Subject: Tracked bomb-disposal robot for hire

We hire equipment to police and army schools. We need a tracked bomb-disposal robot with a five-axis arm and a gripper, for training. We would take 100 a year. Trainees drive hard, hit door frames and tear off whatever hangs from an arm, and our depot does the repairs.

The arm must handle 3 kg. Measured from its slewing axis to the load, that means 1.35 m to either side, 1.1 m ahead and astern on level ground, and 0.8 m when facing down a 10° slope. It must grip objects up to 130 mm wide. If power fails or someone hits the stop button, everything must halt and neither arm nor load may drop. This must not depend on software.

The chassis may be 850 mm long and 550 mm wide, and two people must be able to lift the robot, so 65 kg at most. It should drive at 0.9 m/s or more, climb a 20° van ramp with the arm folded, and take sills and cobbles of 20 mm without jolting the cameras. Sealing is to IP54.

It must run for four hours of mixed use on our existing packs: 48 V, 20 Ah, 280 × 140 × 64 mm, 5.2 kg, with the socket in one short end. A trainee should change the pack in five minutes with one hand tool, with the robot standing on its tracks. The pack must stay put through a 10 g knock.

We expect a maker with the usual shop of a small robot builder: machining, sheet metal, welding, 3D printing and electronics assembly. Suppliers should cover castings, forgings, plastic and rubber moulding, extrusions, gears, springs and surface treatment.

The designer's answer:

## What 3 kg costs at the end of a long arm

I make the links 668 and 672 mm long and put the load 190 mm beyond the wrist, so it can hang 1.53 m from the shoulder. The load alone asks 3 × 9.81 × 1.53 = 45 N m. The arm's own 9.4 kg adds about 61 (estimate), which makes 106 N m, and speeding up adds 14.

The pieces add up to about 58.5 kg, against a nominal 51 kg, so I reckon with the heavier figure. Loaded, the robot weighs 603 N, or 75 N on each of eight wheel stations. The ramp asks 603 × sin 20° = 206 N, plus about 60 N of rolling resistance.

## Not tipping over

The outer road wheels stand 375 mm apart and the turntable sits 44 mm ahead of their middle. Chassis and turret, 49.2 kg, hold the robot down with 483 N × 0.1875 m = 91 N m about the front wheels, with their weight taken at the middle.

- **3 kg straight ahead at 1.53 m:** 106 − 122 N × 0.1435 m = 89 N m. Only 2 N m remain on estimated masses, less than the 14 of speeding up, so the limit must bar this reach.
- **3 kg at 1.1 m:** at most 28 N m from the load and 48 from the arm, so about 15 N m remain, just more than the 14 of the shoulder's speeding up.
- **To the side:** 111 N m hold against 78, even at 1.53 m.

The controller therefore limits reach from joint angles and tilt, and always assumes 3 kg. A raised arm or folded wrist reaches the tipping limit sooner, so the limit counts every pose and allows no override. Near it the arm and the tracks must move slowly enough for a sudden stop not to tip the robot; those speeds have to be worked out and tested. A longer wheelbase would carry more ahead, but adds mass and needs more room to turn indoors.

## Choices at the brief's limits

| Question | Chosen | Alternative | Why it loses |
|---|---|---|---|
| Battery place | aft, centred 194 mm behind the middle | mid-hull | gives away 5.2 × 9.81 × 0.194 = 10 N m of the hold against tipping forward |
| Elbow drive | motor in the elbow | belt through the upper tube | 52 N m on a 30 mm pulley radius is 1,700 N of belt pull, and the belt's stretch softens the joint |
| Wheels | sprung arms | fixed axles | a sill's blow reaches the hull with only tyres and track to soften it |
| Gripper drive | worm | spur gears | these leave the load to the hand's brake alone |

## Four joints of one pattern

Each main joint is a drum holding a crossed roller bearing, strain wave reducer, frameless motor, spring-applied brake, two encoder rings and driver board, all on one hollow axis.

| Axis | Needs, N m | Motor gives | Reducer, mean | Brake holds |
|---|---|---|---|---|
| Turntable, arm across a 10° slope: 18, and 14 × 30/20 = 21 to reach 30°/s against the shoulder's 20 | 39 | 56 | 140 | 96 |
| Shoulder | 120 | 135 | 140 | 208 |
| Elbow | 52 | 56 | 64 | 96 |
| Wrist | 6.2 | 7 | 16 (rated) | 60 |

Motor figures are motor torque × ratio × 0.7: for the elbow, 0.5 × 160 × 0.7. The shoulder's comes to 140 and is rated at 135. Roll uses a bought 5 N m actuator; a load 100 mm off its axis asks 2.9.

The turntable bearing takes the tilting moment on a 64.3 mm roller circle: 2 × 120 / 0.0643 = 3.7 kN, to be checked against the chosen bearing's static rating. The upper tube, 68 × 1.5 mm, has a section modulus of 5,100 mm³ and so bears 24 N/mm². Its end slits lie at the side, where bending stress is least.

## A grip that stays shut

Two parallelograms with 112 mm links keep the pads parallel and open them to 153 mm. One worm drives both 28-tooth wheels. Its lead angle is arctan(1.25/15) = 4.8°, so it locks while friction stays above about 0.08. Grease and vibration can bring it lower, so the gripper motor has a spring-applied brake on the enable line. With no friction at all, 60 N a pad would turn the worm with 2 × 60 × 0.112 / 28 = 0.48 N m, and the brake holds 1.5. It takes 20 mm behind the motor, so the hand is longer behind the wrist, where the weight eases the wrist's motor. Brake and longer hand add about 0.12 kg (estimate). At an estimated 60 N a pad and 0.5 friction, the pads hold 60 N against the load's 29.

## Tracks for sills and ramps

Each 400 W motor gives 17 N m through 15:1. On the belt's 50 mm cord radius that is 340 N a track, 680 N in all, against 266 on the ramp. At 200 rpm the belt runs at 1.05 m/s.

The front three wheels on each side lift 26 mm and the rear one 13 mm. Rubber rings take the last 2.5 mm. The rear springs are stiffer, 48 against 23.5 N/mm.

## Making a hundred a year

At this number, moulds and dies for large pieces don't pay their way in time or changes. Sheet is cut and folded, and joints are machined from bar.

| Pieces | Material | Process and what it asks |
|---|---|---|
| Hull, lids, fenders | aluminium 5052-H32 | laser and brake; the hull is welded, so it is one alloy |
| Suspension plates, battery box | structural steel S355 | laser; flat outlines, and folds for the hood |
| Axles, sleeves, most spacers | stainless steel 303 | turned |
| Wheels, drums, caps, necks | aluminium 6061-T6 | turned; bearing seats open to one side |
| Output hubs, clamp rings, rotor shafts | aluminium 7075-T6 | turned; dowel holes reamed |
| Upright, forearm root, hand housing | aluminium 6061-T6 | milled; corner radii suit the cutter |
| Arm covers | PA12 | printed from powder |
| Tyres; gaskets | natural rubber; EPDM foam | moulded; cut from sheet |
| Worm | 42CrMo4 | turned and threaded in one chucking |

Bought in are tracks, track motors, reducers, frameless motors, bearings, brakes, worm wheels, roll actuator, gripper motor, cameras, radio and power electronics.

## Stopping without software

One 48 V enable line is the only supply of every brake coil and motor gate driver. The stop button breaks it and drops its relay, so bridges turn off and brakes close. Radio and video stay on.

## Nothing to tear off the arm

A single 3.2 mm cable carries supply, enable and CAN from board to board, through an 8 mm bore in each hollow joint and along both tubes. The two camera leads on the chassis remain exposed.

Lids close on 1.5 mm foam, squeezed to 1 mm by steel shims at the screws. O-rings seal the joint outputs.

## Building and repairing it

1. Weld and coat the hull, then fit the track drives.
2. Build each suspension unit on the bench, bolt it to its posts, lay on and tension the track, and add the fender.
3. Fit electronics, battery box, lids and deck.
4. Build the joints in their drums, then add turntable, shoulder, upper arm, elbow, forearm, wrist and hand, threading the cable as they go.

Each idler is clamped by one outside screw. The pack slides out astern behind a hatch with four M6 screws, and its plug mates blind.

## Check against the brief

| Target | Verdict |
|---|---|
| 3 kg at 1.35 m, sides | tipping met by calculation, to 1.53 m; drives not shown, as the elbow's 52 of 56 N m rests on an estimated arm weight: the arm has to be weighed and its joints run warm at full load; turntable bearing's rating to be checked |
| 3 kg at 1.1 m, ahead and astern | to be worked out again: even the present model, with the hand low, has only 15 − 14 = 1 N m spare, on estimated masses and without spring sag, and the softer springs take from it; if the new sum falls short, the wheelbase must grow; spring sag and a sudden stop to be tested |
| 3 kg at 0.8 m, down 10° | to be tested; estimated limit 0.94 m |
| 130 mm objects | met: 153 mm |
| Halt and hold | brakes of the four main joints and the gripper met by calculation; track and roll brakes, and the worm under vibration, to be tested |
| 850 × 550 mm | met: 736 × 492 mm |
| 65 kg | met on the 58.5 kg estimate; to be weighed; handles for two people aren't in the model yet and must be added |
| 0.9 m/s; 20° ramp | met: 1.05 m/s; thrust met, grip to be tested |
| 20 mm sills and cobbles | missed: the rear wheels lift only 13 mm, and a front one needs about 420 N to lift 20 mm, so the hull rises too. Driving forward, a sill's edge pushes a wheel of 39.5 mm radius, track included, at arccos(19.5/39.5) = 60° from the vertical, and so presses its arm, which leans only 28° forward, down on its stop. All arms must lie flatter and have softer springs, and the rear ones 20 + 2.5 = 22.5 mm of lift; their room between the wheels, and the reach that their sag costs ahead and astern, have to be worked out; camera shake to be tested |
| Four hours | to be tested; 960 Wh allows 240 W on average |
| IP54 | to be tested |
| Pack fits; five-minute change | fit met; one 4 mm key, time to be tested |
| Pack through 10 g | 510 N, or 128 N a hatch screw; to be tested |
| Knocks on door frames | not shown; the blow on arm joints, fenders, cameras and their leads has to be worked out, then tested |

Weak spots that stay open:

- The suspension has no dampers and the idler is unsprung. If the cameras shake too much, dampers must go in.
- The worm gear lies open to dirt. Its wear in grit has to be tested, and a cover added if it wears fast.
- The shoulder, elbow and wrist motors have only 11, 7 and 11% in hand. A thin load sits 20 mm farther out in the closing fingers, which asks 6.8 of the wrist's 7 N m. Any joint that proves short once the arm is weighed needs a larger motor.
- In the three larger joints, hub, clamp ring and flexspline are reamed together and must be replaced as a set.

The model that follows doesn't yet have the flatter, softer suspension or the lifting handles. I won't release the robot for hire until these are in, the speeds near the tipping limit are set, and all are tested along with the limit itself and the gripper's brake; until then, 20 mm sills stay a miss.

design.py (build123d, millimetres) builds the pieces and their assembly, and ends with product, the parts list, where each made piece names the folder of its shop programs. Part 1 of 5:

FILE: design.py
"""Tracked EOD robot: sprung crawler chassis, five-axis tube arm and worm-driven parallel gripper. The front is -x."""
from collections import defaultdict
from math import acos, asin, atan, atan2, ceil, copysign, cos, degrees, dist, hypot, pi, radians, sin, sqrt, tan
from types import SimpleNamespace

from build123d import *


# ---- Screw holes
CLEAR = {3: 3.4, 4: 4.5, 5: 5.5, 6: 6.6}
SINK = {3: 6, 4: 8, 5: 9.5, 6: 11}  # counterbores for socket heads
PITCH = {3: 0.5, 4: 0.7, 5: 0.8, 6: 1, 8: 1.25, 12: 1.5}  # M12 x 1.5 is the cable gland's thread

# ---- Hull
HULL_X, HULL_Y, HULL_LOW, HULL_TOP = 341, 140, 73, 210
HULL_CREASE, HULL_DROP = 305, 6
HULL_CHIN, HULL_KEEL = (335, 106), (-300, 285)  # both ends stay inside the tracks' outline, so that the tracks meet a step first
SIDE_T, BELLY_T, FRAME_T = 6, 4, 8
INNER_Y, FLOOR_Z = HULL_Y - SIDE_T, HULL_LOW + BELLY_T
SLOPE = degrees(atan(HULL_DROP / (HULL_X - HULL_CREASE)))
FRAME_X, HATCH_Y = HULL_CREASE - 0.7, 114  # the belly's sloping ends leave a vee for the weld
HATCHES = [(-290, -232), (-206, 206), (238, 290)]
FOAM_T, WASHER_T, SEAL_T = 1.5, 1.2, 1  # closed-cell EPDM gaskets and solid sealing washers, and what both are squeezed to
LID_T, LID_Z, LID_STOP, EDGE_STOP = 3, HULL_TOP + SEAL_T, (6, 12), (4, 8)  # the lids come down on a shim ring DIN 988 at each screw
LID_TOP = LID_Z + LID_T
SEAMS = (-222, 228)
RIM_Y = 124
FRONT_LID_SCREWS = [(x, s * RIM_Y) for x in (-294, -240) for s in (-1, 1)]
REAR_LID_SCREWS = [(x, s * RIM_Y) for x in (243, 291) for s in (-1, 1)]
EDGE_X, EDGE_Y, EDGE_EAR = (214, 235.5, 297.5), 41, 7  # two screws in each edge across the hull leave no more than 85 of gasket between screws
MIDDLE_EDGE_SCREWS = [(e * EDGE_X[0], s * EDGE_Y) for e in (-1, 1) for s in (-1, 1)]
FRONT_EDGE_SCREWS, REAR_EDGE_SCREWS = ([(e * x, s * EDGE_Y) for x in EDGE_X[1:] for s in (-1, 1)] for e in (-1, 1))
EDGE_SCREWS = FRONT_EDGE_SCREWS + MIDDLE_EDGE_SCREWS + REAR_EDGE_SCREWS
FLOOR_RAIL, FLOOR_RAILS, FLOOR_RAIL_PITCH = (130, 24, 8), [(-14, -102), (-14, 102), (140, -102)], 108
RAIL_TOP = FLOOR_Z + FLOOR_RAIL[2]
HULL_PLUG = (-241, 112)  # a screw closes the port for the leak test
FENDER_T, FENDER_TOP, FENDER_Y, FENDER_X, FENDER_TIP, FENDER_LOW = 2, 195, 246, 336, 368, 166
FENDER_SCREWS, FENDER_SCREW_Z = [116 * (k - 2.5) for k in range(6)], 184

# ---- Raised deck and arm box
BAR, BEAM_W, RAIL_X = 20, 40, 228
DECK_X, DECK_Y, DECK_T = 232, 136, 4
DECK_Z = LID_TOP + BAR
DECK_TOP = DECK_Z + DECK_T
DECK_BOLTS = [(x, s * RIM_Y) for x in (-214, 214) for s in (-1, 1)]
RAIL_BOLTS, RAIL_BOLT_SINK = [(x, s * RIM_Y) for x in (-145, -50, 50, 135) for s in (-1, 1)], 6.5  # sunk under the deck, they hold rails and middle lid down
BEAMS = (-110, 12, 170)
BEAM_END_PITCH, BEAM_BOLT, BEAM_ROW_X, BEAM_ROW_Y = 26, (14, 48), 7, (-92, -30, 30, 92)
BASE_BOLTS = [(x + BEAM_BOLT[0], s * BEAM_BOLT[1]) for x in BEAMS[:2] for s in (-1, 1)]
FRONT_BEAM_BOLTS = [(BEAMS[0] - BEAM_BOLT[0], s * BEAM_BOLT[1]) for s in (-1, 1)]
REAR_BEAM_SCREWS = [(BEAMS[2] + BEAM_ROW_X, y) for y in BEAM_ROW_Y]
SPARE_HOLES = [(197, y) for y in BEAM_ROW_Y]  # for accessories
BOX_X, BOX_L, BOX_W, BOX_TOP, BOX_R, BOX_WALL = 4, 220, 130, 297, 10, 3
BASE_T, BASE_RIM, BASE_RIM_T = 12, 10, 4
BASE_RIM_SCREWS = [(BOX_X + e * (BOX_L + BASE_RIM) / 2, s * 43) for e in (-1, 1) for s in (-1, 1)] + [(BOX_X, s * (BOX_W + BASE_RIM) / 2) for s in (-1, 1)]
BOX_SCREWS, BOX_SCREW_Z = (BOX_X - 40, BOX_X + 40), 8.5
WELL_D, WELL_WALL, WELL_SEAL = 70, 2, (65, 71)
BASE_O_RING, BASE_GROOVE, DRUM_O_RING, DRUM_GROOVE = (110, 2), (3, 1.5), (96, 3), (4, 2)  # bore and cord; width and depth
DRUM_SEAL_Z, BOX_COLLAR = BOX_TOP - 4.5, 9
BOX_LEAD, BASE_DOWEL = (48, 0), 4

# ---- Running gear; y sizes count from the middle of a track
TRACK_Y, TRACK_W, TRACK_T, GROUSER, LUG_H, LUG_Y = 198, 84, 5, 2, 8, (33, 40)
TRACK_SAG, SAG_R = (9, 4), 180  # of the front and the rear slope
WHEEL_D, IDLER_D, TYRE_T, WHEEL_Y = 65, 86, 5, (22, 32)
WHEEL_PITCH = 125
WHEEL_X, WHEEL_Z = [WHEEL_PITCH * (k - 1.5) for k in range(4)], GROUSER + TRACK_T + WHEEL_D / 2
SPROCKET, SPROCKET_D, SPROCKET_TEETH, SPROCKET_W = (-290, 124), 93, 14, 80
SPROCKET_RIM, SPROCKET_WAIST, SPROCKET_DISH, SPROCKET_WEB, SPROCKET_PCD = 14, 68, 58, (17, 25), 42
NOTCH_W, NOTCH_DEPTH, NOTCH_Y = 11, 10, WHEEL_Y[1]  # behind the notches the rims are whole, and guide the lugs as the wheels do
CORD_DEPTH = 3.4  # cords below the track's inner face
IDLER = (295, 130)
AXLE_D, WHEEL_BEARING = 12, (12, 28, 8)  # 6001
HUB_WASHER_D, HUB_WASHER_T, HUB_WASHER_GAP = 28, 1.5, 0.3
SEAT_PRESS, THIN_SEAT_PRESS = 0.02, 0.01  # bearing seats in aluminium: N7, and M6 for thin rings. Shafts are k5, drawn at their nominal size
PLATE_Y, PLATE_T, CRANK_Y, CRANK_T = 14.5, 4, 8, 3
# A swing arm's points, from its pivot
CRANK_WHEEL, CRANK_STOP, CRANK_TIE, CRANK_ANCHOR = (-38, -70), (-12.5, -15), (-7, -32), (-81, -31)
CRANK_TIP, REAR_CRANK_TIP = (-47, 19), (-54, 2)
CRANK_SWING, REAR_CRANK_SWING = 28, 16
PIVOTS = [(x - CRANK_WHEEL[0], WHEEL_Z - CRANK_WHEEL[1]) for x in WHEEL_X]
SPACER_D, STOP_D, STOP_BORE, SLEEVE_D, BUSH_D, BUSH_COLLAR = 8, 10, 5.3, 14, 18, 22
POST_D, POST_SPIGOT, POST_PCD = 40, (12, 5), 28  # a post takes a pivot's and a stop's screw, and stands on a spigot and three screws in the hull
POSTS = [(x + CRANK_STOP[0] / 2, z + CRANK_STOP[1] / 2) for x, z in PIVOTS]
POST_TURN = degrees(atan2(CRANK_STOP[1], CRANK_STOP[0]))
WHEEL_SPACER_D, BUMP_D, REAR_BUMP_D, BUMP_W = 16, 26, 58, 8  # rubber rings on the spacers meet the side plates 2.5 before an arm meets its stop
STOP_SPIGOT, SLEEVE_SPIGOT, PLATE_SPIGOT_L, PLATE_PLAY = 7, 8.5, 3.5, 0.2  # spacers and sleeves stand in both side plates
PIVOT_WASHER = (6.4, 12, 1.6)  # ISO 7089
HOOK_GROOVE = (8, 4.5)  # the groove in a spring's two pins: diameter and width
# The springs' ends are drawn in to loops of 8 inside; reach is from the anchor's and the tip's pin to the coils. They are drawn as tubes without loops
# Front three: 23.5 N/mm, 75 N at the wheel as drawn and 465 N on the stop, where the coils bear 720 and the loops 860 N/mm2, 40 and 48 per cent of the wire's strength.
# Rear: 48 N/mm, 60 and 670 N, 715 and 835 N/mm2. The bump rings take over before that. The coils are as wide as the side plates allow
SPRING = SimpleNamespace(d=26.5, wire=4, coils=9.5, free=42, reach=(8.5, 7.5))
REAR_SPRING = SimpleNamespace(d=28, wire=4.25, coils=5, free=25.5, reach=(8.5, 7.5))
PLATE_TOP, PLATE_TAIL = 124, (235, 316, 96, 147)  # the tail carries the idler: x from, to; z from, to
JACK_X, JACK_L, JACK_SCREW_PITCH, IDLER_SLOT, JACK_POCKET = 252, 90, 18, 12, (7, 3)
IDLER_SLEEVE_D, IDLER_FLANGE, IDLER_HEAD, IDLER_DRAW = 28, (30, 2), 3, 1  # the axle ends this far inside its outer bearing, so that the clamp never bottoms
DRIVE_PCD, DRIVE_PILOT, DRIVE_FLANGE, DRIVE_NOSE, DRIVE_HUB = 64, 40, 78, 50, 53
DRIVE_BEARING, DRIVE_BEARINGS, DRIVE_SEAL, DRIVE_L = (20, 42, 12), (16, 44), (25, 42, 7), 64  # 6004; from the hull's side
DRIVE_END_D, DRIVE_KEY, DRIVE_END = 16, (5, 22), -36  # key DIN 6885 A 5 x 5 x 22
TRACK_MOTOR_D, TRACK_MOTOR_L = 76, 128

# ---- Fittings on the hull
CAMERA_Y, CAMERA_W, CAMERA_H, CAMERA_T, CAMERA_FOOT, CAMERA_VISOR = -52, 125, 58, 2, 22, 26
CAMERA_FOOT_SCREWS = [(14, -45), (14, 45)]
CAMERA_SCREWS, CAMERA_LEAD_H = [(-30, 22), (30, 22)], 36
PANEL_X, PANEL_Y, PANEL_T = (230, 303), (-132, -15), 1
STOP_AT, STOP_DEPTH, TOGGLES = (266, -86), 47, [(252, -42), (278, -42)]
CHARGE_AT = (264, 80)
FRONT_GLAND, REAR_GLAND = (-250, -26), (251, 4)
ANTENNA_AT, ANTENNA_H, ANTENNA_L = (-248, 4), 67, 260
METER_AT, METER, METER_BEZEL = (-264, 78), (30, 46), (36, 64)

# ---- The battery lies aft in a steel box, where it offsets the track motors, and slides out through a hatch in the rear wall
BATTERY, BATTERY_Y, BATTERY_Z, BATTERY_PLAY = (280, 140, 64), 34, 121, 1
REAR_LEAN = atan2(HULL_X - HULL_CHIN[0], HULL_TOP - HULL_DROP - HULL_CHIN[1])
BAY, BAY_Z, BAY_RIM, BAY_FRAME, BAY_HATCH_T = (144, 67), 153.3, (20, 9.5), (70, 8), 6  # opening; its rim at the sides, and above and below; the frame's height and thickness
BAY_SCREWS = [(sx * (BAY[0] + BAY_RIM[0]) / 2, sy * 22) for sx in (-1, 1) for sy in (-1, 1)]
CUSHION_T, CUSHION_SET, CUSHION, CUSHION_H = 5, 3.5, (130, 14), 12  # closed-cell EPDM at both ends, and what it is squeezed to
BATTERY_BACK = round(HULL_CHIN[0] + (BATTERY_Z + CUSHION_H - HULL_CHIN[1]) * tan(REAR_LEAN) + SEAL_T - CUSHION_SET, 1)
CASE_X, CASE_W, CASE_H = (BATTERY_BACK - BATTERY[0] - CUSHION_SET, 322), BATTERY[1] + 2 * BATTERY_PLAY, BATTERY[2] + BATTERY_PLAY  # inside the box
CASE_FLOOR_T, HOOD_T, BATTERY_STOP_T, CASE_LAND = 4, 2, 4, 4.5
BEARERS, BEARER_W, BEARER_T, BEARER_PITCH = (135, 264), 128, 10, 108
CASE_SCREWS, CASE_SUNK = [(x, s * BEARER_PITCH / 2) for x in BEARERS for s in (-1, 1)], 0.3  # the pack slides over their heads
BATTERY_PLUG, BATTERY_PLUG_H, BATTERY_PLUG_PITCH, BATTERY_PLUG_FLANGE = (36, 16, 9), 42, 50, 3  # its nose: width, height, and how deep it enters the pack
ISOLATOR_Y, ISOLATOR_D, ISOLATOR_L, ISOLATOR_FLANGE, ISOLATOR_PITCH = -92, 34, 38, (50, 4), 36

# ---- Equipment in the hull, ahead of the battery and beside it; the fuses stand under the rear lid
TRAY_X, TRAY_Y, TRAY_NOTCH, TRAY_T = (-112, 292), 112, (48, -45), 5
TRAY_TOP = RAIL_TOP + TRAY_T
TRAY_SCREWS = [(x + s * FLOOR_RAIL_PITCH / 2, y) for x, y in FLOOR_RAILS for s in (-1, 1)]
MAIN_BOARD, MAIN_BOARD_AT, MAIN_BOARD_HOLES, STANDOFF_H, STANDOFF_STUD, BOARD_T = (104, 100), (-12, 0), (96, 92), 8, 6, 1.6
# Bought modules: length, width, height; each has two ears, 2 thick, with a screw 5 beyond each end
TRACK_DRIVER, RADIO, CONVERTER, FUSE, CONTACTOR, ARM_CONTROLLER = (96, 56, 32), (80, 44, 20), (52, 36, 18), (52, 20, 20), (42, 38, 48), (76, 48, 26)
TERMINALS, FUSE_BLOCK, ARM_FUSE, CHOPPER, FUSE_ROW = (52, 18, 22), (52, 20, 18), (32, 16, 18), (74, 40, 35), 254
TRAY_MODULES = [("Track driver", TRACK_DRIVER, (-14, -81), 0), ("Track driver", TRACK_DRIVER, (-14, 81), 0), ("Radio", RADIO, (-89, -22), 90), ("Converter", CONVERTER, (-92, 70), 90),
                ("Brake chopper", CHOPPER, (96, -68), 0), ("Contactor", CONTACTOR, (180, -66), 0), ("Terminal block", TERMINALS, (140, -100), 0),
                ("Fuse", FUSE, (FUSE_ROW, -57), 0), ("Fuse block", FUSE_BLOCK, (FUSE_ROW, -79), 0), ("Arm fuse", ARM_FUSE, (FUSE_ROW, -100), 0)]
ARM_CONTROLLER_AT = (82, 0)

# ---- Arm
TURNTABLE_X, TURNTABLE_T, SHOULDER_RISE = -44, 10, 61
UPPER_ARM, UPPER_ANGLE, FOREARM, FORE_ANGLE = 668, 42.7, 672, 3.3
UPRIGHT_Y, UPRIGHT_T, UPRIGHT_W = -23, 18, 56
UPRIGHT_SCREWS, UPRIGHT_DOWELS = [(x, 11.5) for x in (-22, -10, 10, 22)], [(x, 5) for x in (-16, 16)]  # in its foot: along, and from the shoulder's side
LINK_FLOOR, GUARD_T, LEAD_GROOVE, LEAD_FLOOR, LEAD_WAY = 8, 4, 7, 3, 8
ROOT_BULKHEAD, ROOT_LEAD = 3, (10, 22)  # the wall that closes the forearm tube; its cable hole and that hole's height
ROOT_D, ROOT_AXIS, ROOT_WALL = 66, 36, 5
SPIGOT_L, NECK_D, NECK_BORE, NECK_FLOOR = 50, 62, 50, 4
NECK_SCREWS, NECK_DOWEL, CLOCK_PIN, SLIT, SPIGOT_PLAY = (11, 16), 6, 10, 4.5, 0.2
UPPER = SimpleNamespace(d=68, wall=1.5, spigot_wall=3, collar_d=74, collar_l=33, start=57, end=52)
FORE = SimpleNamespace(d=62, wall=1, spigot_wall=2, collar_d=67, collar_l=24, start=41, end=44)
COLLAR_LUG, COLLAR_SCREW, COLLAR_SLIT = 9, 4.2, 3  # lug and screws beyond the tube's face
COLLAR_SEAM = (-22.5, 28)  # the corner of the notch that runs along the upper arm's collars

# ---- Joint modules: z = 0 is the output face, and the motor lies below
RETAINER_Z, PILOT_D, PILOT_H, FUNNEL_D, FUNNEL_Z = -5, 18, 2, 14, -7
RETAINER_SCREWS, NIP = 8, 0.15  # the bearing's split outer ring, made up to 0.1 narrow, stands this far proud of the drum, so that the retainer clamps it
END_PLATE_T, SPLINE_SCREWS, BOSS_DOWELS = 7, 12, 4
CAN_PILOT, CAN_WALL, CAN_FLOOR, CAN_STEP, CHANNEL_W = 1.5, 7, 7.5, 5.5, 10
DOWEL_PLAY, DOWEL_POSITION = 0.02, 0.02  # a hub's dowels slide into its link; the diameter of the zone in which a dowel's hole lies
HUB_STEP, DOWEL_ANGLE = 0.02, 30  # the hub is faced to suit its bearing, so that the clamp ring seats on both
ROTOR_BEARING, ROTOR_BORE, LEAD_TUBE = (15, 24, 5), 11, (10, 1)  # 6802
KEEPER, KEEPER_PCD = (21, 36, 1), 30  # it clamps the front rotor bearing, which takes the reducer's thrust both ways
WAVE_H, ROTOR_WAVE, NOSE_WAVE = 1.5, (19.5, 23.6, 0.3, 3), (45.6, 49.6, 0.4, 4)  # wave washers behind the sliding bearings, 2.25 and 3.2 high when free: bore, outside, sheet, waves
BRAKE, SHOULDER_BRAKE, BRAKE_PCD = (48, 12), (56, 14.5), 35
BOARD_GAP, JOINT_BOARD_D = 10, 58
# Both encoders are rings of 32 and 31 pole pairs. With poles 1.28 wide, the field of each fades to a thousandth before it reaches the other's sensor.
RING, RING_GAP, SENSOR_R = (16, 28, 1.5), 1.3, 11.2  # bore, outside, thickness; from the board, 0.4 over the sensor
RING_SET, RING_SEATS, SHAFT_FLAT, TUBE_FLOAT = 5.5, (2.5, 7.5), 7, 1  # from a ring's face: its hub's set screw, and the ends of rotor shaft and cable tube
BRIDGE_BEARING, BRIDGE_D, BRIDGE_ARM, BRIDGE_LIP, BRIDGE_LIP_BORE = (12, 21, 5), 26, (7, 5), 1, 18.6  # 6801; it carries the output ring, on a bridge over the board
PLUG_H, ARM_CABLE = 17.6, 3.2  # Micro-Fit 3.0 header with its plug in
CAP_T, CAP_WALL, CAP_LAP, CAP_ROOM = 2.5, 2, 2, 30  # over the board there is room for the plugs, and for the cable to bend at three diameters

MOTOR_70 = SimpleNamespace(d=70, stack=18, gap_d=51, bore=40, winding=5, rim=2, air_gap=0.6, slots=18, poles=20, can_l=40)
MOTOR_60 = SimpleNamespace(d=60, stack=10, gap_d=43, bore=33, winding=4.5, rim=1.8, air_gap=0.6, slots=18, poles=20, can_l=30)
MOTOR_40 = SimpleNamespace(d=40, stack=8, gap_d=25.5, bore=17, winding=3.6, rim=1.5, air_gap=0.4, slots=12, poles=14, can_l=26.5)


def stack_back(motor):
    """How far the back of the stator's stack lies behind the mouth of its can."""
    return CAN_PILOT + 1 + motor.winding + motor.stack


def frame_size(**given):
    """What all joints with one size of reducer share."""
    j = SimpleNamespace(**given)
    j.ring_z = RETAINER_Z - j.bearing[2]  # back of the output bearing
    j.boss_z = j.ring_z - j.clamp_t  # the flexspline's boss
    j.spline_z = j.boss_z - j.cup  # motor side of the circular spline
    j.plate_z = j.spline_z - END_PLATE_T  # mouth of the motor can
    j.flange_d = j.bearing[0] + 8.3
    return j


def joint_sizes(frame, **given):
    j = SimpleNamespace(**vars(frame), **given)
    j.stack_z = j.plate_z - stack_back(j.motor)
    j.can_z = j.plate_z - j.motor.can_l  # back of the motor can
    j.board_z = j.can_z - j.brake[1] - BOARD_GAP
    j.plug_z = j.board_z - BOARD_T  # the board's outer face
    j.tube_z = j.plug_z - RING_GAP - RING_SEATS[1]
    j.cap_z = j.plug_z - CAP_ROOM
    return j


J25 = frame_size(size=25, ratio=160, d=100, back_bore=85, cap_d=83, cap_screw=4, cap_pcd=92.5, bearing=(50, 80, 13), rollers=(64.3, 4.9),
                 retainer_screw=4, retainer_pcd=89, link_screw=5, link_pcd=41, dowel=6, clamp_t=5, spline=(85, 10, 75), spline_screw=(4, 20),
                 teeth_d=63.5, cup=31.8, boss=(40, 20, 30), boss_t=5, boss_screws=8, boss_screw=(5, 18), boss_dowel=(4, 16))
J20 = frame_size(size=20, ratio=160, d=90, back_bore=76, cap_d=74, cap_screw=3, cap_pcd=83, bearing=(40, 65, 10), rollers=(52, 3.8),
                 retainer_screw=4, retainer_pcd=77, link_screw=4, link_pcd=33, dowel=5, clamp_t=5, spline=(70, 7.5, 62), spline_screw=(3, 16),
                 teeth_d=50.8, cup=28.8, boss=(32, 16, 24), boss_t=4, boss_screws=8, boss_screw=(4, 16), boss_dowel=(3, 14))
J17 = frame_size(size=17, ratio=100, d=76, back_bore=62, cap_d=76, cap_screw=3, cap_pcd=67, bearing=(30, 55, 10), rollers=(42.1, 3.8),
                 retainer_screw=3, retainer_pcd=66, link_screw=3, link_pcd=24.5, dowel=None, clamp_t=3, spline=(60, 5, 54), spline_screw=(3, 14),
                 teeth_d=43.2, cup=13, boss=(27, 13, 19), boss_t=3, boss_screws=6, boss_screw=(3, 12), boss_dowel=None)
AXIS_1 = joint_sizes(J25, name="Turntable", motor=MOTOR_60, brake=BRAKE, end=-80, neck=None, cap_holes=8)
AXIS_2 = joint_sizes(J25, name="Shoulder", motor=MOTOR_70, brake=SHOULDER_BRAKE, end=-102, neck=-54, lead=-17, cap_holes=4)
AXIS_3 = joint_sizes(J20, name="Elbow", motor=MOTOR_60, brake=BRAKE, end=-86, neck=-50, lead=-17, cap_holes=4)
AXIS_4 = joint_sizes(J17, name="Wrist", motor=MOTOR_40, brake=BRAKE, end=-91.5, neck=-57, lead=-18, cap_holes=4)
WRIST_RELIEF, ELBOW_RELIEF = (72, -67, -46), (76, -30, -20)  # between their screws these drums are bored out, since weight out here tips the robot: diameter, from, to
TURNTABLE_Z = DECK_TOP + BASE_T - AXIS_1.end

# ---- Hand: x forward from the wrist axis, y up, z across
HAND_X, HAND_H, HAND_W, HAND_WALL, HAND_FLOOR, HAND_LID_T, HAND_NOSE = (-141, 41), 62, 56, 6, 7, 2, 11
HAND_RECESS = (31, 3.2)  # for the heads of the wrist's screws
HAND_WEB, HAND_RELIEFS, HAND_SUMP = 2, ((-127, -62), (-48, 17)), -20  # the walls between the lid's screws, and the floor behind the wrist, are thinned to a web
HAND_LID_SCREWS = [(x, s * (HAND_H - HAND_WALL) / 2) for x in (-134, -55, 24) for s in (-1, 1)]
NOSE_BEARING, BARREL_D, BARREL_BORE, BARREL_FLANGE = (40, 50, 6), 38, 33, 50  # 6708
BARREL_O_RING, BARREL_GROOVE = (32, 2), (35.2, 41.5, 44.2)  # round the gripper motor, in the barrel's mouth; the groove: diameter, from, to
ROLL_D, ROLL_FACE, ROLL_PCD, ROLL_OUT_PCD = 40, -71, 24, 20
GRIP_MOTOR_D, GRIP_MOTOR_L, GRIP_PCD, GRIP_PILOT, GRIP_RECESS, GRIP_SHAFT = 32, 104, 26, 16, 2.2, (6, 17)  # the motor's last 20 are its brake
PALM_X, PALM_W, PALM_T, PALM_H, EAR_T = (46, 54), 26, 3, 52, 8
BARREL_SCREWS = (21, 5)
PALM_SCREWS = [(x, s * y) for x, y in ((50, 15), (90, 9)) for s in (-1, 1)]
PALM_DOWELS, NOSE_DOWEL, HAND_DOWEL = [(50, -21), (50, 21)], (90, 0), 3  # they fix the worm gear's centres
PLATE_DOWEL_HOLE = HAND_DOWEL + 0.05  # the dowels are tight in palm and nose block, and slide into the palm plates
NOSE_X = (85, 94)
INNER_PIVOT, OUTER_PIVOT, LINK_L, LINK_ANGLE, LINK_T, LINK_GAP = (74, 25), (56.5, 55), 112, 35.7, 3, 33
LINK_PINS, FINGER_PIN_D, HUB_SCREW_R, JOURNAL_D = (36, 91, LINK_L), 6, 5.5, 18
OUTER_W, OUTER_H, FORK_L, FORK_PIN = 16, 8, 12, 4
FINGER_L, FINGER_HEEL, FINGER_W, FINGER_FACE, PAD_T = 55, 6, 32, 12, 2  # from the inner link's pin
MODULE, WHEEL_TEETH, WORM_D, GEAR_W, BACKLASH, WORM_X = 1.25, 28, 15, 10, 0.2, (65, 83)
WORM_LEAD, WORM_HUB_D, WORM_BACK, WORM_SET = pi * MODULE, 11.5, 54.7, 59
WORM_SHIM = (6, 12, 0.5)  # DIN 988; it takes the thrust of opening, and leaves 0.2 of end play
WHEEL_OD, WHEEL_KEY, WHEEL_SHOULDER, WHEEL_BUSH = 38.5, (5, 10), 22, (20, 4, 26, 1)  # key DIN 6885 A; bush: outside, length, flange, its thickness
WHEEL_END = PALM_W / 2 - WHEEL_BUSH[3] - 0.1
HELIX = degrees(atan(MODULE / WORM_D))
GRIP_SWING = LINK_ANGLE - degrees(asin((FINGER_FACE + PAD_T - INNER_PIVOT[1]) / LINK_L))

UP = (Align.CENTER, Align.CENTER, Align.MIN)
DOWN = (Align.CENTER, Align.CENTER, Align.MAX)


# ================================================================ Sketch helpers

def polar(r, angle, centre=(0, 0)):
    return centre[0] + r * cos(radians(angle)), centre[1] + r * sin(radians(angle))


def shifted(point, by):
    return point[0] + by[0], point[1] + by[1]


def four(x, y):
    return [(sx * x, sy * y) for sx in (-1, 1) for sy in (-1, 1)]


def outline(points):
    """A face from its corners. A third number rounds that corner, or chamfers it if negative."""
    runs = []
    for before, point, after in zip([points[-1], *points], points, [*points[1:], points[0]]):
        corner, size = Vector(*point[:2]), point[2] if len(point) > 2 else 0
        a, b = (Vector(*before[:2]) - corner).normalized(), (Vector(*after[:2]) - corner).normalized()
        half = radians(a.get_angle(b)) / 2
        reach = size / tan(half) if size > 0 else -size
        crown = corner + (a + b).normalized() * (size / sin(half) - size) if size > 0 else None
        runs.append((corner + a * reach, crown, corner + b * reach))
    edges = []
    for (start, crown, end), following in zip(runs, [*runs[1:], runs[0]]):
        if (end - start).length > 1e-6:
            edges.append(Edge.make_line(start, end) if crown is None else Edge.make_three_point_arc(start, crown, end))
        if (following[0] - end).length > 1e-6:
            edges.append(Edge.make_line(end, following[0]))
    face = Face(Wire(edges))
    return face if face.normal_at().Z > 0 else -face


def section(points):
    """Half the section of a turned piece, from (diameter, z) corners."""
    return Plane.XZ * outline([(p[0] / 2, *p[1:]) for p in points])


def bent(points, t, r):
    """The section of a folded sheet, which lies to the left of the line through the points; r is the inner radius."""
    ways = [(Vector(*b) - Vector(*a)).normalized() for a, b in zip(points, points[1:])]
    near, far = [], []
    for point, a, b in zip(points, [ways[0], *ways], [*ways, ways[-1]]):
        left = Vector(0, 0, 1).cross(a + b) * (t / (1 + a.dot(b)))
        turn = a.cross(b).Z
        radii = (0, 0) if abs(turn) < 1e-9 else (r + t, r) if turn > 0 else (r, r + t)
        near.append((*point, radii[0]))
        far.append((point[0] + left.X, point[1] + left.Y, radii[1]))
    return outline(near + far[::-1])


def tangents(circles):
    """For each of the circles (x, y, r), taken anticlockwise: the angle at which a band round them leaves it."""
    return [degrees(atan2(b[1] - a[1], b[0] - a[0]) - acos((a[2] - b[2]) / dist(a[:2], b[:2]))) for a, b in zip(circles, [*circles[1:], circles[0]])]


def wrapped(circles, grow=0):
    """The face inside a band round the circles."""
    leave, edges = tangents(circles), []
    for k, (x, y, r) in enumerate(circles):
        start, sweep, after = leave[k - 1], (leave[k] - leave[k - 1]) % 360, circles[(k + 1) % len(circles)]
        edges.append(Edge.make_three_point_arc(*[polar(r + grow, start + f * sweep, (x, y)) for f in (0, 0.5, 1)]))
        edges.append(Edge.make_line(polar(r + grow, leave[k], (x, y)), polar(after[2] + grow, leave[k], after[:2])))
    return Face(Wire(edges))


def facing(origin, way, x_dir=None):
    """A place whose z points the given way."""
    return Plane(origin, x_dir=x_dir, z_dir=way).location


def bolt_circle(pcd, count, z, start=0, down=False):
    """Places round the z axis, looking up, or down from the underside."""
    return [Rot(0, 0, start + 360 * k / count) * Pos(pcd / 2, 0, z) * Rot(180 * down, 0, 0) for k in range(count)]


def drill(places, d, depth=None):
    """Holes into the piece being built, from each place along its -z; without a depth, through all."""
    with Locations(*places):
        if depth:
            Cylinder(d / 2, depth, align=DOWN, mode=Mode.SUBTRACT)
        else:
            Hole(d / 2)


def counterbore(places, m, depth):
    drill(places, CLEAR[m])
    drill(places, SINK[m], depth)


def countersink(places, m, sunk=0):
    """For ISO 10642 heads, flush or sunk so far."""
    with Locations(*places):
        CounterSinkHole(CLEAR[m] / 2, 1.12 * m + sunk, counter_sink_angle=90)


def module_screws(size, at=(0, 0), turn=0):
    return [polar(s * (size[0] / 2 + 5), turn, at) for s in (-1, 1)]


# ================================================================ Hull

HULL_LINE = [(-HULL_CREASE, HULL_TOP), (-HULL_X, HULL_TOP - HULL_DROP), (-HULL_CHIN[0], HULL_CHIN[1]), *[(x, HULL_LOW) for x in HULL_KEEL],
             HULL_CHIN, (HULL_X, HULL_TOP - HULL_DROP), (HULL_CREASE, HULL_TOP)]
MAIN_BOARD_POSTS = [shifted(p, MAIN_BOARD_AT) for p in four(MAIN_BOARD_HOLES[0] / 2, MAIN_BOARD_HOLES[1] / 2)]
TRAY_THREADS = [p for _, size, at, turn in TRAY_MODULES for p in module_screws(size, at, turn)] + MAIN_BOARD_POSTS


def camera_place(end):
    """On the sloping front (-1) or rear (1) of the hull, with x pointing outward."""
    return Pos(end * HULL_CREASE, CAMERA_Y, HULL_TOP) * Rot(0, 0, 90 - 90 * end) * Rot(0, SLOPE, 0) * Pos(1, 0, SEAL_T)


def rear_wall(y):
    """On the outside of the hull's rear wall, at the battery's height; x points to the far side."""
    return facing((HULL_CHIN[0] + (BAY_Z - HULL_CHIN[1]) * tan(REAR_LEAN), y, BAY_Z), (cos(REAR_LEAN), 0, -sin(REAR_LEAN)), (0, 1, 0))


def bay(rim=(0, 0)):
    """The battery's opening, grown by a rim."""
    return outline([(sx * (BAY[0] / 2 + rim[0]), sy * (BAY[1] / 2 + rim[1]), 4) for sx, sy in ((-1, -1), (1, -1), (1, 1), (-1, 1))])


ISOLATOR_SCREWS = four(ISOLATOR_PITCH / 2, ISOLATOR_PITCH / 2)


def make_hull_belly():
    with BuildPart() as belly:
        extrude(Plane.XZ * bent(HULL_LINE, BELLY_T, BELLY_T), amount=INNER_Y, both=True)
        extrude(rear_wall(BATTERY_Y) * bay(), amount=-BELLY_T, mode=Mode.SUBTRACT)
        drill([rear_wall(BATTERY_Y) * Pos(at) for at in BAY_SCREWS], CLEAR[6], BELLY_T)
        drill([rear_wall(ISOLATOR_Y)], ISOLATOR_D + 1, BELLY_T)
        drill([rear_wall(ISOLATOR_Y) * Pos(at) for at in ISOLATOR_SCREWS], 4, BELLY_T)
        drill([camera_place(end) * Pos(x, y, -SEAL_T) for end in (-1, 1) for x, y in CAMERA_FOOT_SCREWS], 4, BELLY_T)
    return belly.part


def post_screws(post):
    return [polar(POST_PCD / 2, POST_TURN + 120 * k, post) for k in range(3)]


def make_hull_side():
    with BuildPart() as side:
        extrude(outline([HULL_LINE[0], *[(*p, 2 * BELLY_T) for p in HULL_LINE[1:-1]], HULL_LINE[-1]]), amount=SIDE_T)
        drill([SPROCKET], DRIVE_PILOT + 0.2)
        drill([polar(DRIVE_PCD / 2, 45 + 90 * k, SPROCKET) for k in range(4)] + [at for post in POSTS for at in post_screws(post)], CLEAR[6])
        drill(POSTS, POST_SPIGOT[0] + 0.2)
        drill([(x, FENDER_SCREW_Z) for x in FENDER_SCREWS], 4)
        drill([HULL_PLUG], 5)
    return side.part


def hatches(half_width):
    with BuildSketch() as frame:
        Rectangle(2 * FRAME_X, 2 * half_width)
        for x0, x1 in HATCHES:
            with Locations(((x0 + x1) / 2, 0)):
                RectangleRounded(x1 - x0, 2 * HATCH_Y, 4, mode=Mode.SUBTRACT)
        with Locations(*four(EDGE_X[1] - EDGE_EAR, EDGE_Y)):  # ears for the screws beside the deck
            SlotCenterToCenter(2 * EDGE_EAR, 2 * EDGE_EAR)
    return frame.sketch


def make_top_frame():
    with BuildPart() as frame:
        extrude(hatches(INNER_Y), amount=FRAME_T)
        drill(FRONT_LID_SCREWS + REAR_LID_SCREWS + EDGE_SCREWS, 4)
        drill(DECK_BOLTS + RAIL_BOLTS, 6)
    return frame.part


def make_lid_gasket():
    with BuildPart() as gasket:
        extrude(hatches(HULL_Y - 1), amount=FOAM_T)
        drill(FRONT_LID_SCREWS + REAR_LID_SCREWS + DECK_BOLTS + RAIL_BOLTS, LID_STOP[1])
        drill(EDGE_SCREWS, EDGE_STOP[1])
    return gasket.part


def make_floor_rail():
    with BuildPart() as rail:
        Box(*FLOOR_RAIL, align=UP)
        drill([(s * FLOOR_RAIL_PITCH / 2, 0) for s in (-1, 1)], 4)
    return rail.part


def lid(x0, x1):
    return outline([(x0, -HULL_Y, 2), (x1, -HULL_Y, 2), (x1, HULL_Y, 2), (x0, HULL_Y, 2)])


def make_front_lid():
    with BuildPart() as plate:
        extrude(lid(-FRAME_X, SEAMS[0] - 0.5), amount=LID_T)
        drill(FRONT_LID_SCREWS + FRONT_EDGE_SCREWS, CLEAR[4])
        drill([FRONT_GLAND], 12.2)
        drill([ANTENNA_AT], 16.2)
        drill(module_screws(METER[::-1], METER_AT, 90), 3)
        with Locations(METER_AT):
            Box(METER[0] + 0.2, METER[1] + 0.2, LID_T, align=UP, mode=Mode.SUBTRACT)
    return plate.part


def make_meter_gasket():
    with BuildPart() as gasket:
        Box(*METER_BEZEL, FOAM_T, align=UP)
        Box(METER[0] + 0.2, METER[1] + 0.2, FOAM_T, align=UP, mode=Mode.SUBTRACT)
        drill(module_screws(METER[::-1], turn=90), CLEAR[3])
    return gasket.part


def make_middle_lid():
    with BuildPart() as plate:
        extrude(lid(SEAMS[0] + 0.5, SEAMS[1] - 0.5), amount=LID_T)
        drill(DECK_BOLTS + RAIL_BOLTS, CLEAR[6])
        drill(MIDDLE_EDGE_SCREWS, CLEAR[4])
        drill([(TURNTABLE_X, 0)], WELL_D - 2 * WELL_WALL)
        drill([BOX_LEAD], 12.2)
    return plate.part


def make_rear_lid():
    with BuildPart() as plate:
        extrude(lid(SEAMS[1] + 0.5, FRAME_X), amount=LID_T)
        drill(REAR_LID_SCREWS + REAR_EDGE_SCREWS, CLEAR[4])
        drill([STOP_AT], 22.3)
        drill(TOGGLES, 12.2)
        drill([REAR_GLAND], 12.2)
        drill([CHARGE_AT], 16.2)
    return plate.part


def make_control_panel():
    with BuildPart() as panel:
        extrude(outline([(PANEL_X[i], PANEL_Y[k], 3) for i, k in ((0, 0), (1, 0), (1, 1), (0, 1))]), amount=PANEL_T)
        drill([p for p in REAR_LID_SCREWS + REAR_EDGE_SCREWS if p[1] < 0], CLEAR[4])
        drill([STOP_AT], 22.3)
        drill(TOGGLES, 12.2)
    return panel.part


def make_fender():
    """The near one; y = 0 lies on the hull's side and z = 0 on its top."""
    t, width, drop = FENDER_T, FENDER_Y - HULL_Y, FENDER_TOP - FENDER_LOW
    flat = FENDER_X - 2 * t * tan(atan2(drop, FENDER_TIP - FENDER_X) / 2)
    with BuildPart() as fender:
        extrude(Plane.YZ * bent([(0, -21), (0, 0), (-width, 0), (-width, -drop)], t, t), amount=flat, both=True)
        skirt = outline([(flat, -2 * t - 1), (FENDER_X + 6, -2 * t - 1), (FENDER_TIP, -drop, 1), (-FENDER_TIP, -drop, 1), (-FENDER_X - 6, -2 * t - 1)])
        extrude(Plane.XZ.offset(width - t) * skirt, amount=t)
        ends = bent([(FENDER_TIP, -drop), (FENDER_X, 0), (-FENDER_X, 0), (-FENDER_TIP, -drop)], t, t)
        extrude(Plane.XZ.offset(2 * t + 0.5) * ends, amount=width - 4 * t - 1)
        for y, d in ((0, CLEAR[4]), (t - width, 8)):  # the holes in the skirt pass screws and driver
            drill([facing((x, y, FENDER_SCREW_Z - FENDER_TOP), (0, 1, 0)) for x in FENDER_SCREWS], d, t)
    return fender.part


def make_camera_bracket():
    with BuildPart() as bracket:
        extrude(Plane.XZ * bent([(CAMERA_VISOR, CAMERA_H), (0, CAMERA_H), (0, 0), (CAMERA_FOOT, 0)], CAMERA_T, CAMERA_T), amount=CAMERA_W / 2, both=True)
        drill([(x, y, CAMERA_T) for x, y in CAMERA_FOOT_SCREWS], CLEAR[4], CAMERA_T)
        drill([(x, y, CAMERA_H) for x, y in CAMERA_FOOT_SCREWS], 6, CAMERA_T)
        with BuildSketch(Plane.YZ):
            with Locations(*CAMERA_SCREWS):
                Circle(CLEAR[4] / 2)
            with Locations((0, CAMERA_LEAD_H)):
                Circle(5)
            with Locations((-40, 44), (40, 44)):
                RectangleRounded(28, 12, 2)
        extrude(amount=CAMERA_T, mode=Mode.SUBTRACT)
    return bracket.part


def make_camera_pad():
    with BuildPart() as pad:
        extrude(outline([(x, y, 2) for x, y in ((0, -CAMERA_W / 2), (CAMERA_FOOT, -CAMERA_W / 2), (CAMERA_FOOT, CAMERA_W / 2), (0, CAMERA_W / 2))]), amount=FOAM_T)
        drill(CAMERA_FOOT_SCREWS, CLEAR[4])
    return pad.part


def make_equipment_plate():
    (x0, x1), (x, y) = TRAY_X, TRAY_NOTCH
    with BuildPart() as tray:
        extrude(outline([(*corner, 4) for corner in ((x0, -TRAY_Y), (x1, -TRAY_Y), (x1, y), (x, y), (x, TRAY_Y), (x0, TRAY_Y))]), amount=TRAY_T)
        drill(TRAY_SCREWS, CLEAR[4])
        drill(TRAY_THREADS, 3)
    return tray.part


def make_hatch_frame():
    """One of the two bars behind the wall, which take the hatch's screws."""
    with BuildPart() as frame:
        Box(BAY_RIM[0] - 4, *BAY_FRAME, align=UP)
        drill([(0, y) for x, y in BAY_SCREWS if x > 0], 6)
    return frame.part


def make_hatch_gasket():
    with BuildPart() as gasket:
        extrude(bay(BAY_RIM), amount=FOAM_T)
        extrude(bay(), amount=FOAM_T, mode=Mode.SUBTRACT)
        drill(BAY_SCREWS, LID_STOP[1])
    return gasket.part


def make_battery_hatch():
    """z = 0 is its inner face."""
    with BuildPart() as hatch:
        extrude(bay(BAY_RIM), amount=BAY_HATCH_T)
        countersink([(x, y, BAY_HATCH_T) for x, y in BAY_SCREWS], 6)
    return hatch.part


BEARER_H = BATTERY_Z - CASE_FLOOR_T - FLOOR_Z


def make_battery_bearer():
    """It stands on edge across the belly."""
    with BuildPart() as bearer:
        with BuildSketch():
            with Locations((0, BEARER_H / 2)):
                Rectangle(BEARER_W, BEARER_H)
                RectangleRounded(BEARER_PITCH - 20, BEARER_H - 18, 6, mode=Mode.SUBTRACT)
        extrude(amount=BEARER_T)
        drill([facing((s * BEARER_PITCH / 2, BEARER_H, BEARER_T / 2), (0, 1, 0)) for s in (-1, 1)], 5, 16)
    return bearer.part


def make_battery_tray():
    """The box's floor; the pack slides on z = 0."""
    x0, x1, y = CASE_X[0] - BATTERY_STOP_T - CASE_LAND, CASE_X[1], CASE_W / 2 + HOOD_T + CASE_LAND
    with BuildPart() as tray:
        extrude(outline([(x0, -y, 2), (x1, -y, 2), (x1, y, 2), (x0, y, 2)]), amount=-CASE_FLOOR_T)
        countersink(CASE_SCREWS, 5, CASE_SUNK)
    return tray.part


def make_battery_hood():
    side = CASE_W / 2
    with BuildPart() as hood:
        extrude(Plane.YZ.offset(CASE_X[0]) * bent([(-side, 0), (-side, CASE_H), (side, CASE_H), (side, 0)], HOOD_T, HOOD_T), amount=CASE_X[1] - CASE_X[0], dir=(1, 0, 0))
        drill(CASE_SCREWS, 13)  # these pass screws and driver
    return hood.part


BATTERY_PLUG_SCREWS = [(s * BATTERY_PLUG_PITCH / 2, BATTERY_PLUG_H) for s in (-1, 1)]


def make_battery_stop():
    """The box's front wall, which carries the plug."""
    w, h = CASE_W / 2 + HOOD_T, CASE_H + HOOD_T
    with BuildPart() as stop:
        with BuildSketch():
            add(outline([(-w, 0), (w, 0), (w, h, 2 * HOOD_T), (-w, h, 2 * HOOD_T)]))
            with Locations((0, BATTERY_PLUG_H)):
                RectangleRounded(BATTERY_PLUG[0] + 2, BATTERY_PLUG[1] + 2, 2, mode=Mode.SUBTRACT)
        extrude(amount=BATTERY_STOP_T)
        drill(BATTERY_PLUG_SCREWS, 4)
    return stop.part


def make_cushion():
    with BuildPart() as pad:
        with BuildSketch():
            RectangleRounded(*CUSHION, 2)
        extrude(amount=CUSHION_T)
    return pad.part


def make_isolator_gasket():
    with BuildPart() as gasket:
        with BuildSketch():
            RectangleRounded(ISOLATOR_FLANGE[0], ISOLATOR_FLANGE[0], 5)
        extrude(amount=FOAM_T)
        Hole((ISOLATOR_D + 1) / 2)
        drill(ISOLATOR_SCREWS, CLEAR[4])
    return gasket.part


# ================================================================ Raised deck and arm box

def make_deck_rail():
    with BuildPart() as rail:
        Box(2 * RAIL_X, BAR, BAR)
        drill([(x, 0) for x, y in DECK_BOLTS if y > 0], CLEAR[6])
        counterbore([(x, 0, BAR / 2) for x, y in RAIL_BOLTS if y > 0], 6, RAIL_BOLT_SINK)
        drill([facing((x + s * BEAM_END_PITCH / 2, 0, 0), (0, 1, 0)) for x in BEAMS for s in (-1, 1)], CLEAR[5])
    return rail.part


def make_cross_beam():
    half = RIM_Y - BAR / 2
    with BuildPart() as beam:
        Box(BEAM_W, 2 * half, BAR)
        drill(four(*BEAM_BOLT), 6)
        drill([(BEAM_ROW_X, y) for y in BEAM_ROW_Y], 5)
        drill([(x - beam, y, BAR / 2) for x, y in BASE_RIM_SCREWS for beam in BEAMS if abs(x - beam) < BEAM_W / 2], CLEAR[5], 3)  # room for the screws' tips
        drill([facing((x, y, 0), (0, y, 0)) for x, y in four(BEAM_END_PITCH / 2, half)], 5, 14)
    return beam.part


def make_deck_plate():
    with BuildPart() as deck:
        with BuildSketch():
            RectangleRounded(2 * DECK_X, 2 * DECK_Y, 3)
        extrude(amount=DECK_T)
        drill(DECK_BOLTS + BASE_BOLTS + FRONT_BEAM_BOLTS + SPARE_HOLES, CLEAR[6])
        drill(REAR_BEAM_SCREWS, CLEAR[5])
        drill(BASE_RIM_SCREWS, 4)
        drill([(TURNTABLE_X, 0)], WELL_D - 2 * WELL_WALL)
        drill([BOX_LEAD], 13)
    return deck.part


def make_cable_well():
    with BuildPart() as well:
        Cylinder(WELL_D / 2, BAR - SEAL_T, align=UP)
        Hole(WELL_D / 2 - WELL_WALL)
    return well.part


BASE_BORE = AXIS_1.motor.d + 2 * CAN_WALL + 4


def make_arm_base():
    length, width = BOX_L - 2 * BOX_WALL - 0.6, BOX_W - 2 * BOX_WALL - 0.6
    with BuildPart() as base:
        with BuildSketch():
            with Locations((BOX_X, 0)):
                RectangleRounded(BOX_L + 2 * BASE_RIM, BOX_W + 2 * BASE_RIM, 12)
        extrude(amount=BASE_RIM_T)
        with BuildSketch():  # the cover drops over this step
            with Locations((BOX_X, 0)):
                RectangleRounded(length, width, BOX_R - BOX_WALL)
        extrude(amount=BASE_T)
        drill([(TURNTABLE_X, 0)], BASE_BORE)
        drill([Pos(TURNTABLE_X, 0) * at for at in base_dowels(BASE_T)], BASE_DOWEL, BASE_DOWEL + 0.5)
        counterbore([Pos(TURNTABLE_X, 0) * at for at in cap_screws(AXIS_1, 0)], AXIS_1.cap_screw, 4.5)
        with BuildSketch():  # the O-ring's groove
            with Locations((TURNTABLE_X, 0)):
                Circle((sum(BASE_O_RING) + BASE_GROOVE[0]) / 2)
                Circle((sum(BASE_O_RING) - BASE_GROOVE[0]) / 2, mode=Mode.SUBTRACT)
        extrude(amount=BASE_GROOVE[1], mode=Mode.SUBTRACT)
        drill(BASE_BOLTS, CLEAR[6])
        drill(BASE_RIM_SCREWS, CLEAR[4])
        drill([BOX_LEAD], 12)
        drill(module_screws(ARM_CONTROLLER, ARM_CONTROLLER_AT, 90), 3)
        drill([facing((x, s * width / 2, BOX_SCREW_Z), (0, s, 0)) for x in BOX_SCREWS for s in (-1, 1)], 4, 10)
    return base.part

def make_box_cover():
    """z = 0 is the deck. Lifted to the shoulder and swung half a turn round the drum, it uncovers the arm controller."""
    bore = AXIS_1.d + 1
    with BuildPart() as cover:
        for wall, mode in ((0, Mode.ADD), (BOX_WALL, Mode.SUBTRACT)):
            with BuildPart(mode=mode) as box:
                with BuildSketch(Plane.XY.offset(BASE_RIM_T)):
                    with Locations((BOX_X, 0)):
                        RectangleRounded(BOX_L - 2 * wall, BOX_W - 2 * wall, BOX_R - wall)
                extrude(amount=BOX_TOP - DECK_TOP - BASE_RIM_T - wall)
                fillet(box.edges().group_by(Axis.Z)[-1], BOX_R - 1 - wall)
        with Locations((TURNTABLE_X, 0, BOX_TOP - DECK_TOP)):  # the drum's O-ring seals in this collar
            Cylinder(bore / 2 + BOX_WALL, BOX_COLLAR, align=DOWN)
        drill([(TURNTABLE_X, 0)], bore)
        with Locations((TURNTABLE_X, 0, BOX_TOP - DECK_TOP - BOX_COLLAR)):
            Cone(bore / 2 + 0.8, bore / 2, 2, align=UP, mode=Mode.SUBTRACT)
        drill([facing((x, 0, BOX_SCREW_Z), (0, 1, 0)) for x in BOX_SCREWS], CLEAR[4])
    return cover.part


# ================================================================ Running gear

def side_plate():
    """The scalloped suspension plate, in the hull's x and z."""
    (x1, z), tail = PIVOTS[0], PLATE_TAIL
    edge = [(x1 - 32, PLATE_TOP, 45), (x1 - 75, z - 2, 40), (x1 - 95, z - 44, 6), (x1 - 36, z - 20, 50), (x1 - 10, z - 23, 8)]
    for x, _ in PIVOTS[1:]:
        edge += [(x - 114, z - 18, 20), (x - 81, z - 39, 8), (x - 38, z - 20, 50), (x - 10, z - 23, 8)]
    edge += [(tail[0] - 9, z - 23, 4), (tail[0], tail[2], 4), (tail[1], tail[2] + 10, 12), (tail[1], tail[3], 12), (tail[0], tail[3], 3), (tail[0], PLATE_TOP, 3)]
    with BuildSketch() as plate:
        add(outline(edge))
        add(outline([(x1 - 60, z - 10, 2), (x1 - 41, z + 3, 10), (x1 - 19, z + 3, 3), (x1 - 19, z - 6, 3)]), mode=Mode.SUBTRACT)
        for x, _ in PIVOTS[1:]:  # the springs show through these
            add(outline([(x - 101, z + 5, 4), (x - 80, z - 24, 3), (x - 56, z - 8, 30), (x - 22, z - 2, 2), (x - 24, z + 5, 2)]), mode=Mode.SUBTRACT)
        with Locations(IDLER):
            SlotCenterToCenter(IDLER_SLOT, AXLE_D + 0.3, mode=Mode.SUBTRACT)
    return plate.sketch


PLATE_SCREWS = [shifted(p, q) for p in PIVOTS for q in (CRANK_STOP, CRANK_ANCHOR)]
JACK_SCREWS = [(JACK_X, IDLER[1] + s * JACK_SCREW_PITCH / 2) for s in (-1, 1)]


def make_side_plate():
    with BuildPart() as plate:
        extrude(side_plate(), amount=PLATE_T)
        drill(PIVOTS, SLEEVE_SPIGOT + PLATE_PLAY)
        drill(PLATE_SCREWS, STOP_SPIGOT + PLATE_PLAY)
        drill(JACK_SCREWS, CLEAR[5])
    return plate.part


def make_swing_arm(tip, swing, spring):
    """One of the two plates of a bell crank. The stop bolt's spacer runs in the curved slot."""
    reach, start = hypot(*CRANK_STOP), degrees(atan2(CRANK_STOP[1], CRANK_STOP[0]))
    pull, room = Vector(*CRANK_ANCHOR).rotate(Axis.Z, swing) - Vector(*tip), 2 * sqrt((spring.d / 2) ** 2 - CRANK_Y ** 2) + 2
    with BuildPart() as arm:
        with BuildSketch():
            add(wrapped([(0, 0, 16), (-18, -14, 10), (*CRANK_WHEEL, 10), (*CRANK_TIE, 9)]))
            add(wrapped([(0, 0, 16.5), (tip[0] / 2 + 2, tip[1] / 2 + 2, 14), (*tip, 7)]))
            with BuildLine() as way:
                CenterArc((0, 0), reach, start, swing)
            SlotArc(way.edge(), STOP_D + 0.2, mode=Mode.SUBTRACT)
            with Locations(Pos(*tip) * Rot(0, 0, degrees(atan2(pull.Y, pull.X))) * Pos(spring.reach[1] - 0.3, 0)):  # room for the coils when the arm is on its stop
                RectangleRounded(spring.d, room, 2, align=(Align.MIN, Align.CENTER), mode=Mode.SUBTRACT)
        extrude(amount=CRANK_T)
        drill([(0, 0)], BUSH_D)
        drill([CRANK_WHEEL], AXLE_D)
        drill([tip, CRANK_TIE], CLEAR[5])
    return arm.part


def make_spacer(d, bore, length):
    with BuildPart() as spacer:
        revolve(section([(bore, 0), (d, 0, -0.3), (d, length, -0.3), (bore, length)]), axis=Axis.Z)
    return spacer.part


def shouldered(d, spigot, bore):
    """The section of a pin that stands between the side plates, with a spigot in each."""
    gap, tip = 2 * PLATE_Y, PLATE_SPIGOT_L
    return section([(bore, -tip), (spigot, -tip, -0.3), (spigot, 0), (d, 0, -0.2), (d, gap, -0.2), (spigot, gap), (spigot, gap + tip, -0.3), (bore, gap + tip)])


def make_pivot_sleeve():
    with BuildPart() as sleeve:
        revolve(shouldered(SLEEVE_D - 0.06, SLEEVE_SPIGOT, CLEAR[6]), axis=Axis.Z)
    return sleeve.part


def make_stop_sleeve():
    """A swing arm's stop; its screw goes through into the post."""
    with BuildPart() as sleeve:
        revolve(shouldered(STOP_D, STOP_SPIGOT, STOP_BORE), axis=Axis.Z)
    return sleeve.part


def make_plate_spacer():
    """Joins the side plates and anchors a spring, whose loop lies in the groove."""
    d, w = HOOK_GROOVE
    with BuildPart() as spacer:
        revolve(shouldered(STOP_D, STOP_SPIGOT, 0), axis=Axis.Z)
        drill([(0, 0, 2 * PLATE_Y + PLATE_SPIGOT_L), facing((0, 0, -PLATE_SPIGOT_L), (0, 0, -1))], 5, 14)
        with BuildSketch(Plane.XZ):
            with Locations((STOP_D / 2, PLATE_Y)):
                Rectangle(STOP_D - d, w)
        revolve(axis=Axis.Z, mode=Mode.SUBTRACT)
    return spacer.part


def make_spring_stud():
    """Joins the tips of an arm's plates; its groove keeps the spring clear of the side plates."""
    d, w = HOOK_GROOVE
    with BuildPart() as stud:
        add(make_spacer(STOP_D, 5, 2 * CRANK_Y))
        with BuildSketch(Plane.XZ):
            with Locations((STOP_D / 2, CRANK_Y)):
                Rectangle(STOP_D - d, w)
        revolve(axis=Axis.Z, mode=Mode.SUBTRACT)
    return stud.part


def make_pivot_bush():
    """Pressed into both plates of a swing arm; it fills the room between the side plates."""
    end, d = PLATE_Y - 0.2, BUSH_D + 0.04
    with BuildPart() as bush:
        revolve(section([(SLEEVE_D, -end, -0.3), (d, -end, -0.5), (d, -CRANK_Y), (BUSH_COLLAR, -CRANK_Y), (BUSH_COLLAR, CRANK_Y), (d, CRANK_Y), (d, end, -0.5), (SLEEVE_D, end, -0.3)]), axis=Axis.Z)
    return bush.part


POST_L = TRACK_Y - PLATE_Y - PLATE_T - HULL_Y


def make_suspension_post():
    """z = 0 lies on the hull's side, and x points from the pivot to the stop."""
    (spigot, deep), reach = POST_SPIGOT, hypot(*CRANK_STOP) / 2
    with BuildPart() as post:
        revolve(section([(0, -deep), (spigot, -deep, -0.5), (spigot, 0), (POST_D, 0, -0.3), (POST_D, POST_L, -0.3), (0, POST_L)]), axis=Axis.Z)
        drill(bolt_circle(POST_PCD, 3, 0, down=True), 6, 17)
        drill([(-reach, 0, POST_L)], 6, 16)
        drill([(reach, 0, POST_L)], 5, 16)
    return post.part


def make_wheel_axle():
    """The end screws clamp bearings, spacers and plates against the collar."""
    end, d, collar = WHEEL_Y[0] + WHEEL_BEARING[2] - 0.3, AXLE_D - 0.02, WHEEL_SPACER_D
    with BuildPart() as axle:
        revolve(section([(0, -end), (d, -end, -0.5), (d, -CRANK_Y), (collar, -CRANK_Y, -0.3), (collar, CRANK_Y, -0.3), (d, CRANK_Y), (d, end, -0.5), (0, end)]), axis=Axis.Z)
        drill([(0, 0, end), facing((0, 0, -end), (0, 0, -1))], 8, 16)
    return axle.part


def make_idler_axle():
    """A through bolt with its head toward the hull, so that one screw outside clamps both slots. The jack screw's tip stands in its pocket and keeps it from turning."""
    seat, under, d = WHEEL_Y[0] + WHEEL_BEARING[2], WHEEL_Y[1] + HUB_WASHER_GAP, AXLE_D - 0.02
    head, end = -under - IDLER_HEAD, seat - IDLER_DRAW
    with BuildPart() as axle:
        revolve(section([(0, head), (HUB_WASHER_D, head, -0.3), (HUB_WASHER_D, -under), (WHEEL_SPACER_D, -under), (WHEEL_SPACER_D, -seat), (d, -seat), (d, end, -0.5), (0, end)]), axis=Axis.Z)
        drill([(0, 0, end)], 8, 16)
        drill([facing((-AXLE_D / 2, 0, 0), (-1, 0, 0))], *JACK_POCKET)
    return axle.part


def make_idler_sleeve():
    """It stands between the side plates, across their slots; the jack screw passes its wall."""
    with BuildPart() as sleeve:
        add(make_spacer(IDLER_SLEEVE_D, AXLE_D + 0.1, 2 * PLATE_Y))
        drill([facing((-IDLER_SLEEVE_D / 2, 0, PLATE_Y), (-1, 0, 0))], JACK_POCKET[0], IDLER_SLEEVE_D / 2)
    return sleeve.part


def make_idler_spacer():
    """Its flange bridges the slot, and its boss bears on the bearing's inner ring."""
    (d, t), bore, length = IDLER_FLANGE, AXLE_D + 0.1, WHEEL_Y[0] - PLATE_Y - PLATE_T
    with BuildPart() as spacer:
        revolve(section([(bore, 0), (d, 0, -0.3), (d, t), (WHEEL_SPACER_D, t), (WHEEL_SPACER_D, length), (bore, length)]), axis=Axis.Z)
    return spacer.part


def make_bump_ring(d):
    return make_ring(WHEEL_SPACER_D, d, BUMP_W)


def make_wheel(d):
    """One disc, for a 6001 bearing; z = 0 is its inner face. The track's lugs press its shoulder onto the bearing."""
    w, rim, seat, depth = WHEEL_Y[1] - WHEEL_Y[0], d - 2 * TYRE_T, WHEEL_BEARING[1] - SEAT_PRESS, WHEEL_BEARING[2]
    with BuildPart() as wheel:
        revolve(section([(seat, 0, -0.4), (rim, 0, -0.5), (rim, w, -0.5), (24, w), (24, depth), (seat, depth)]), axis=Axis.Z)
    return wheel.part


def make_hub_washer():
    """Clamps the bearing's inner ring, and keeps the wheel on; z = 0 is the wheel's outer face."""
    foot, top = WHEEL_BEARING[2] - WHEEL_Y[1] + WHEEL_Y[0], HUB_WASHER_GAP + HUB_WASHER_T
    with BuildPart() as washer:
        revolve(section([(8.5, foot), (16, foot), (16, HUB_WASHER_GAP), (HUB_WASHER_D, HUB_WASHER_GAP), (HUB_WASHER_D, top, -0.3), (8.5, top)]), axis=Axis.Z)
    return washer.part


def make_tyre(d):
    w = WHEEL_Y[1] - WHEEL_Y[0]
    with BuildPart() as tyre:
        revolve(section([(d - 2 * TYRE_T + 0.1, 0), (d, 0, 1.5), (d, w, 1.5), (d - 2 * TYRE_T + 0.1, w)]), axis=Axis.Z)
    return tyre.part
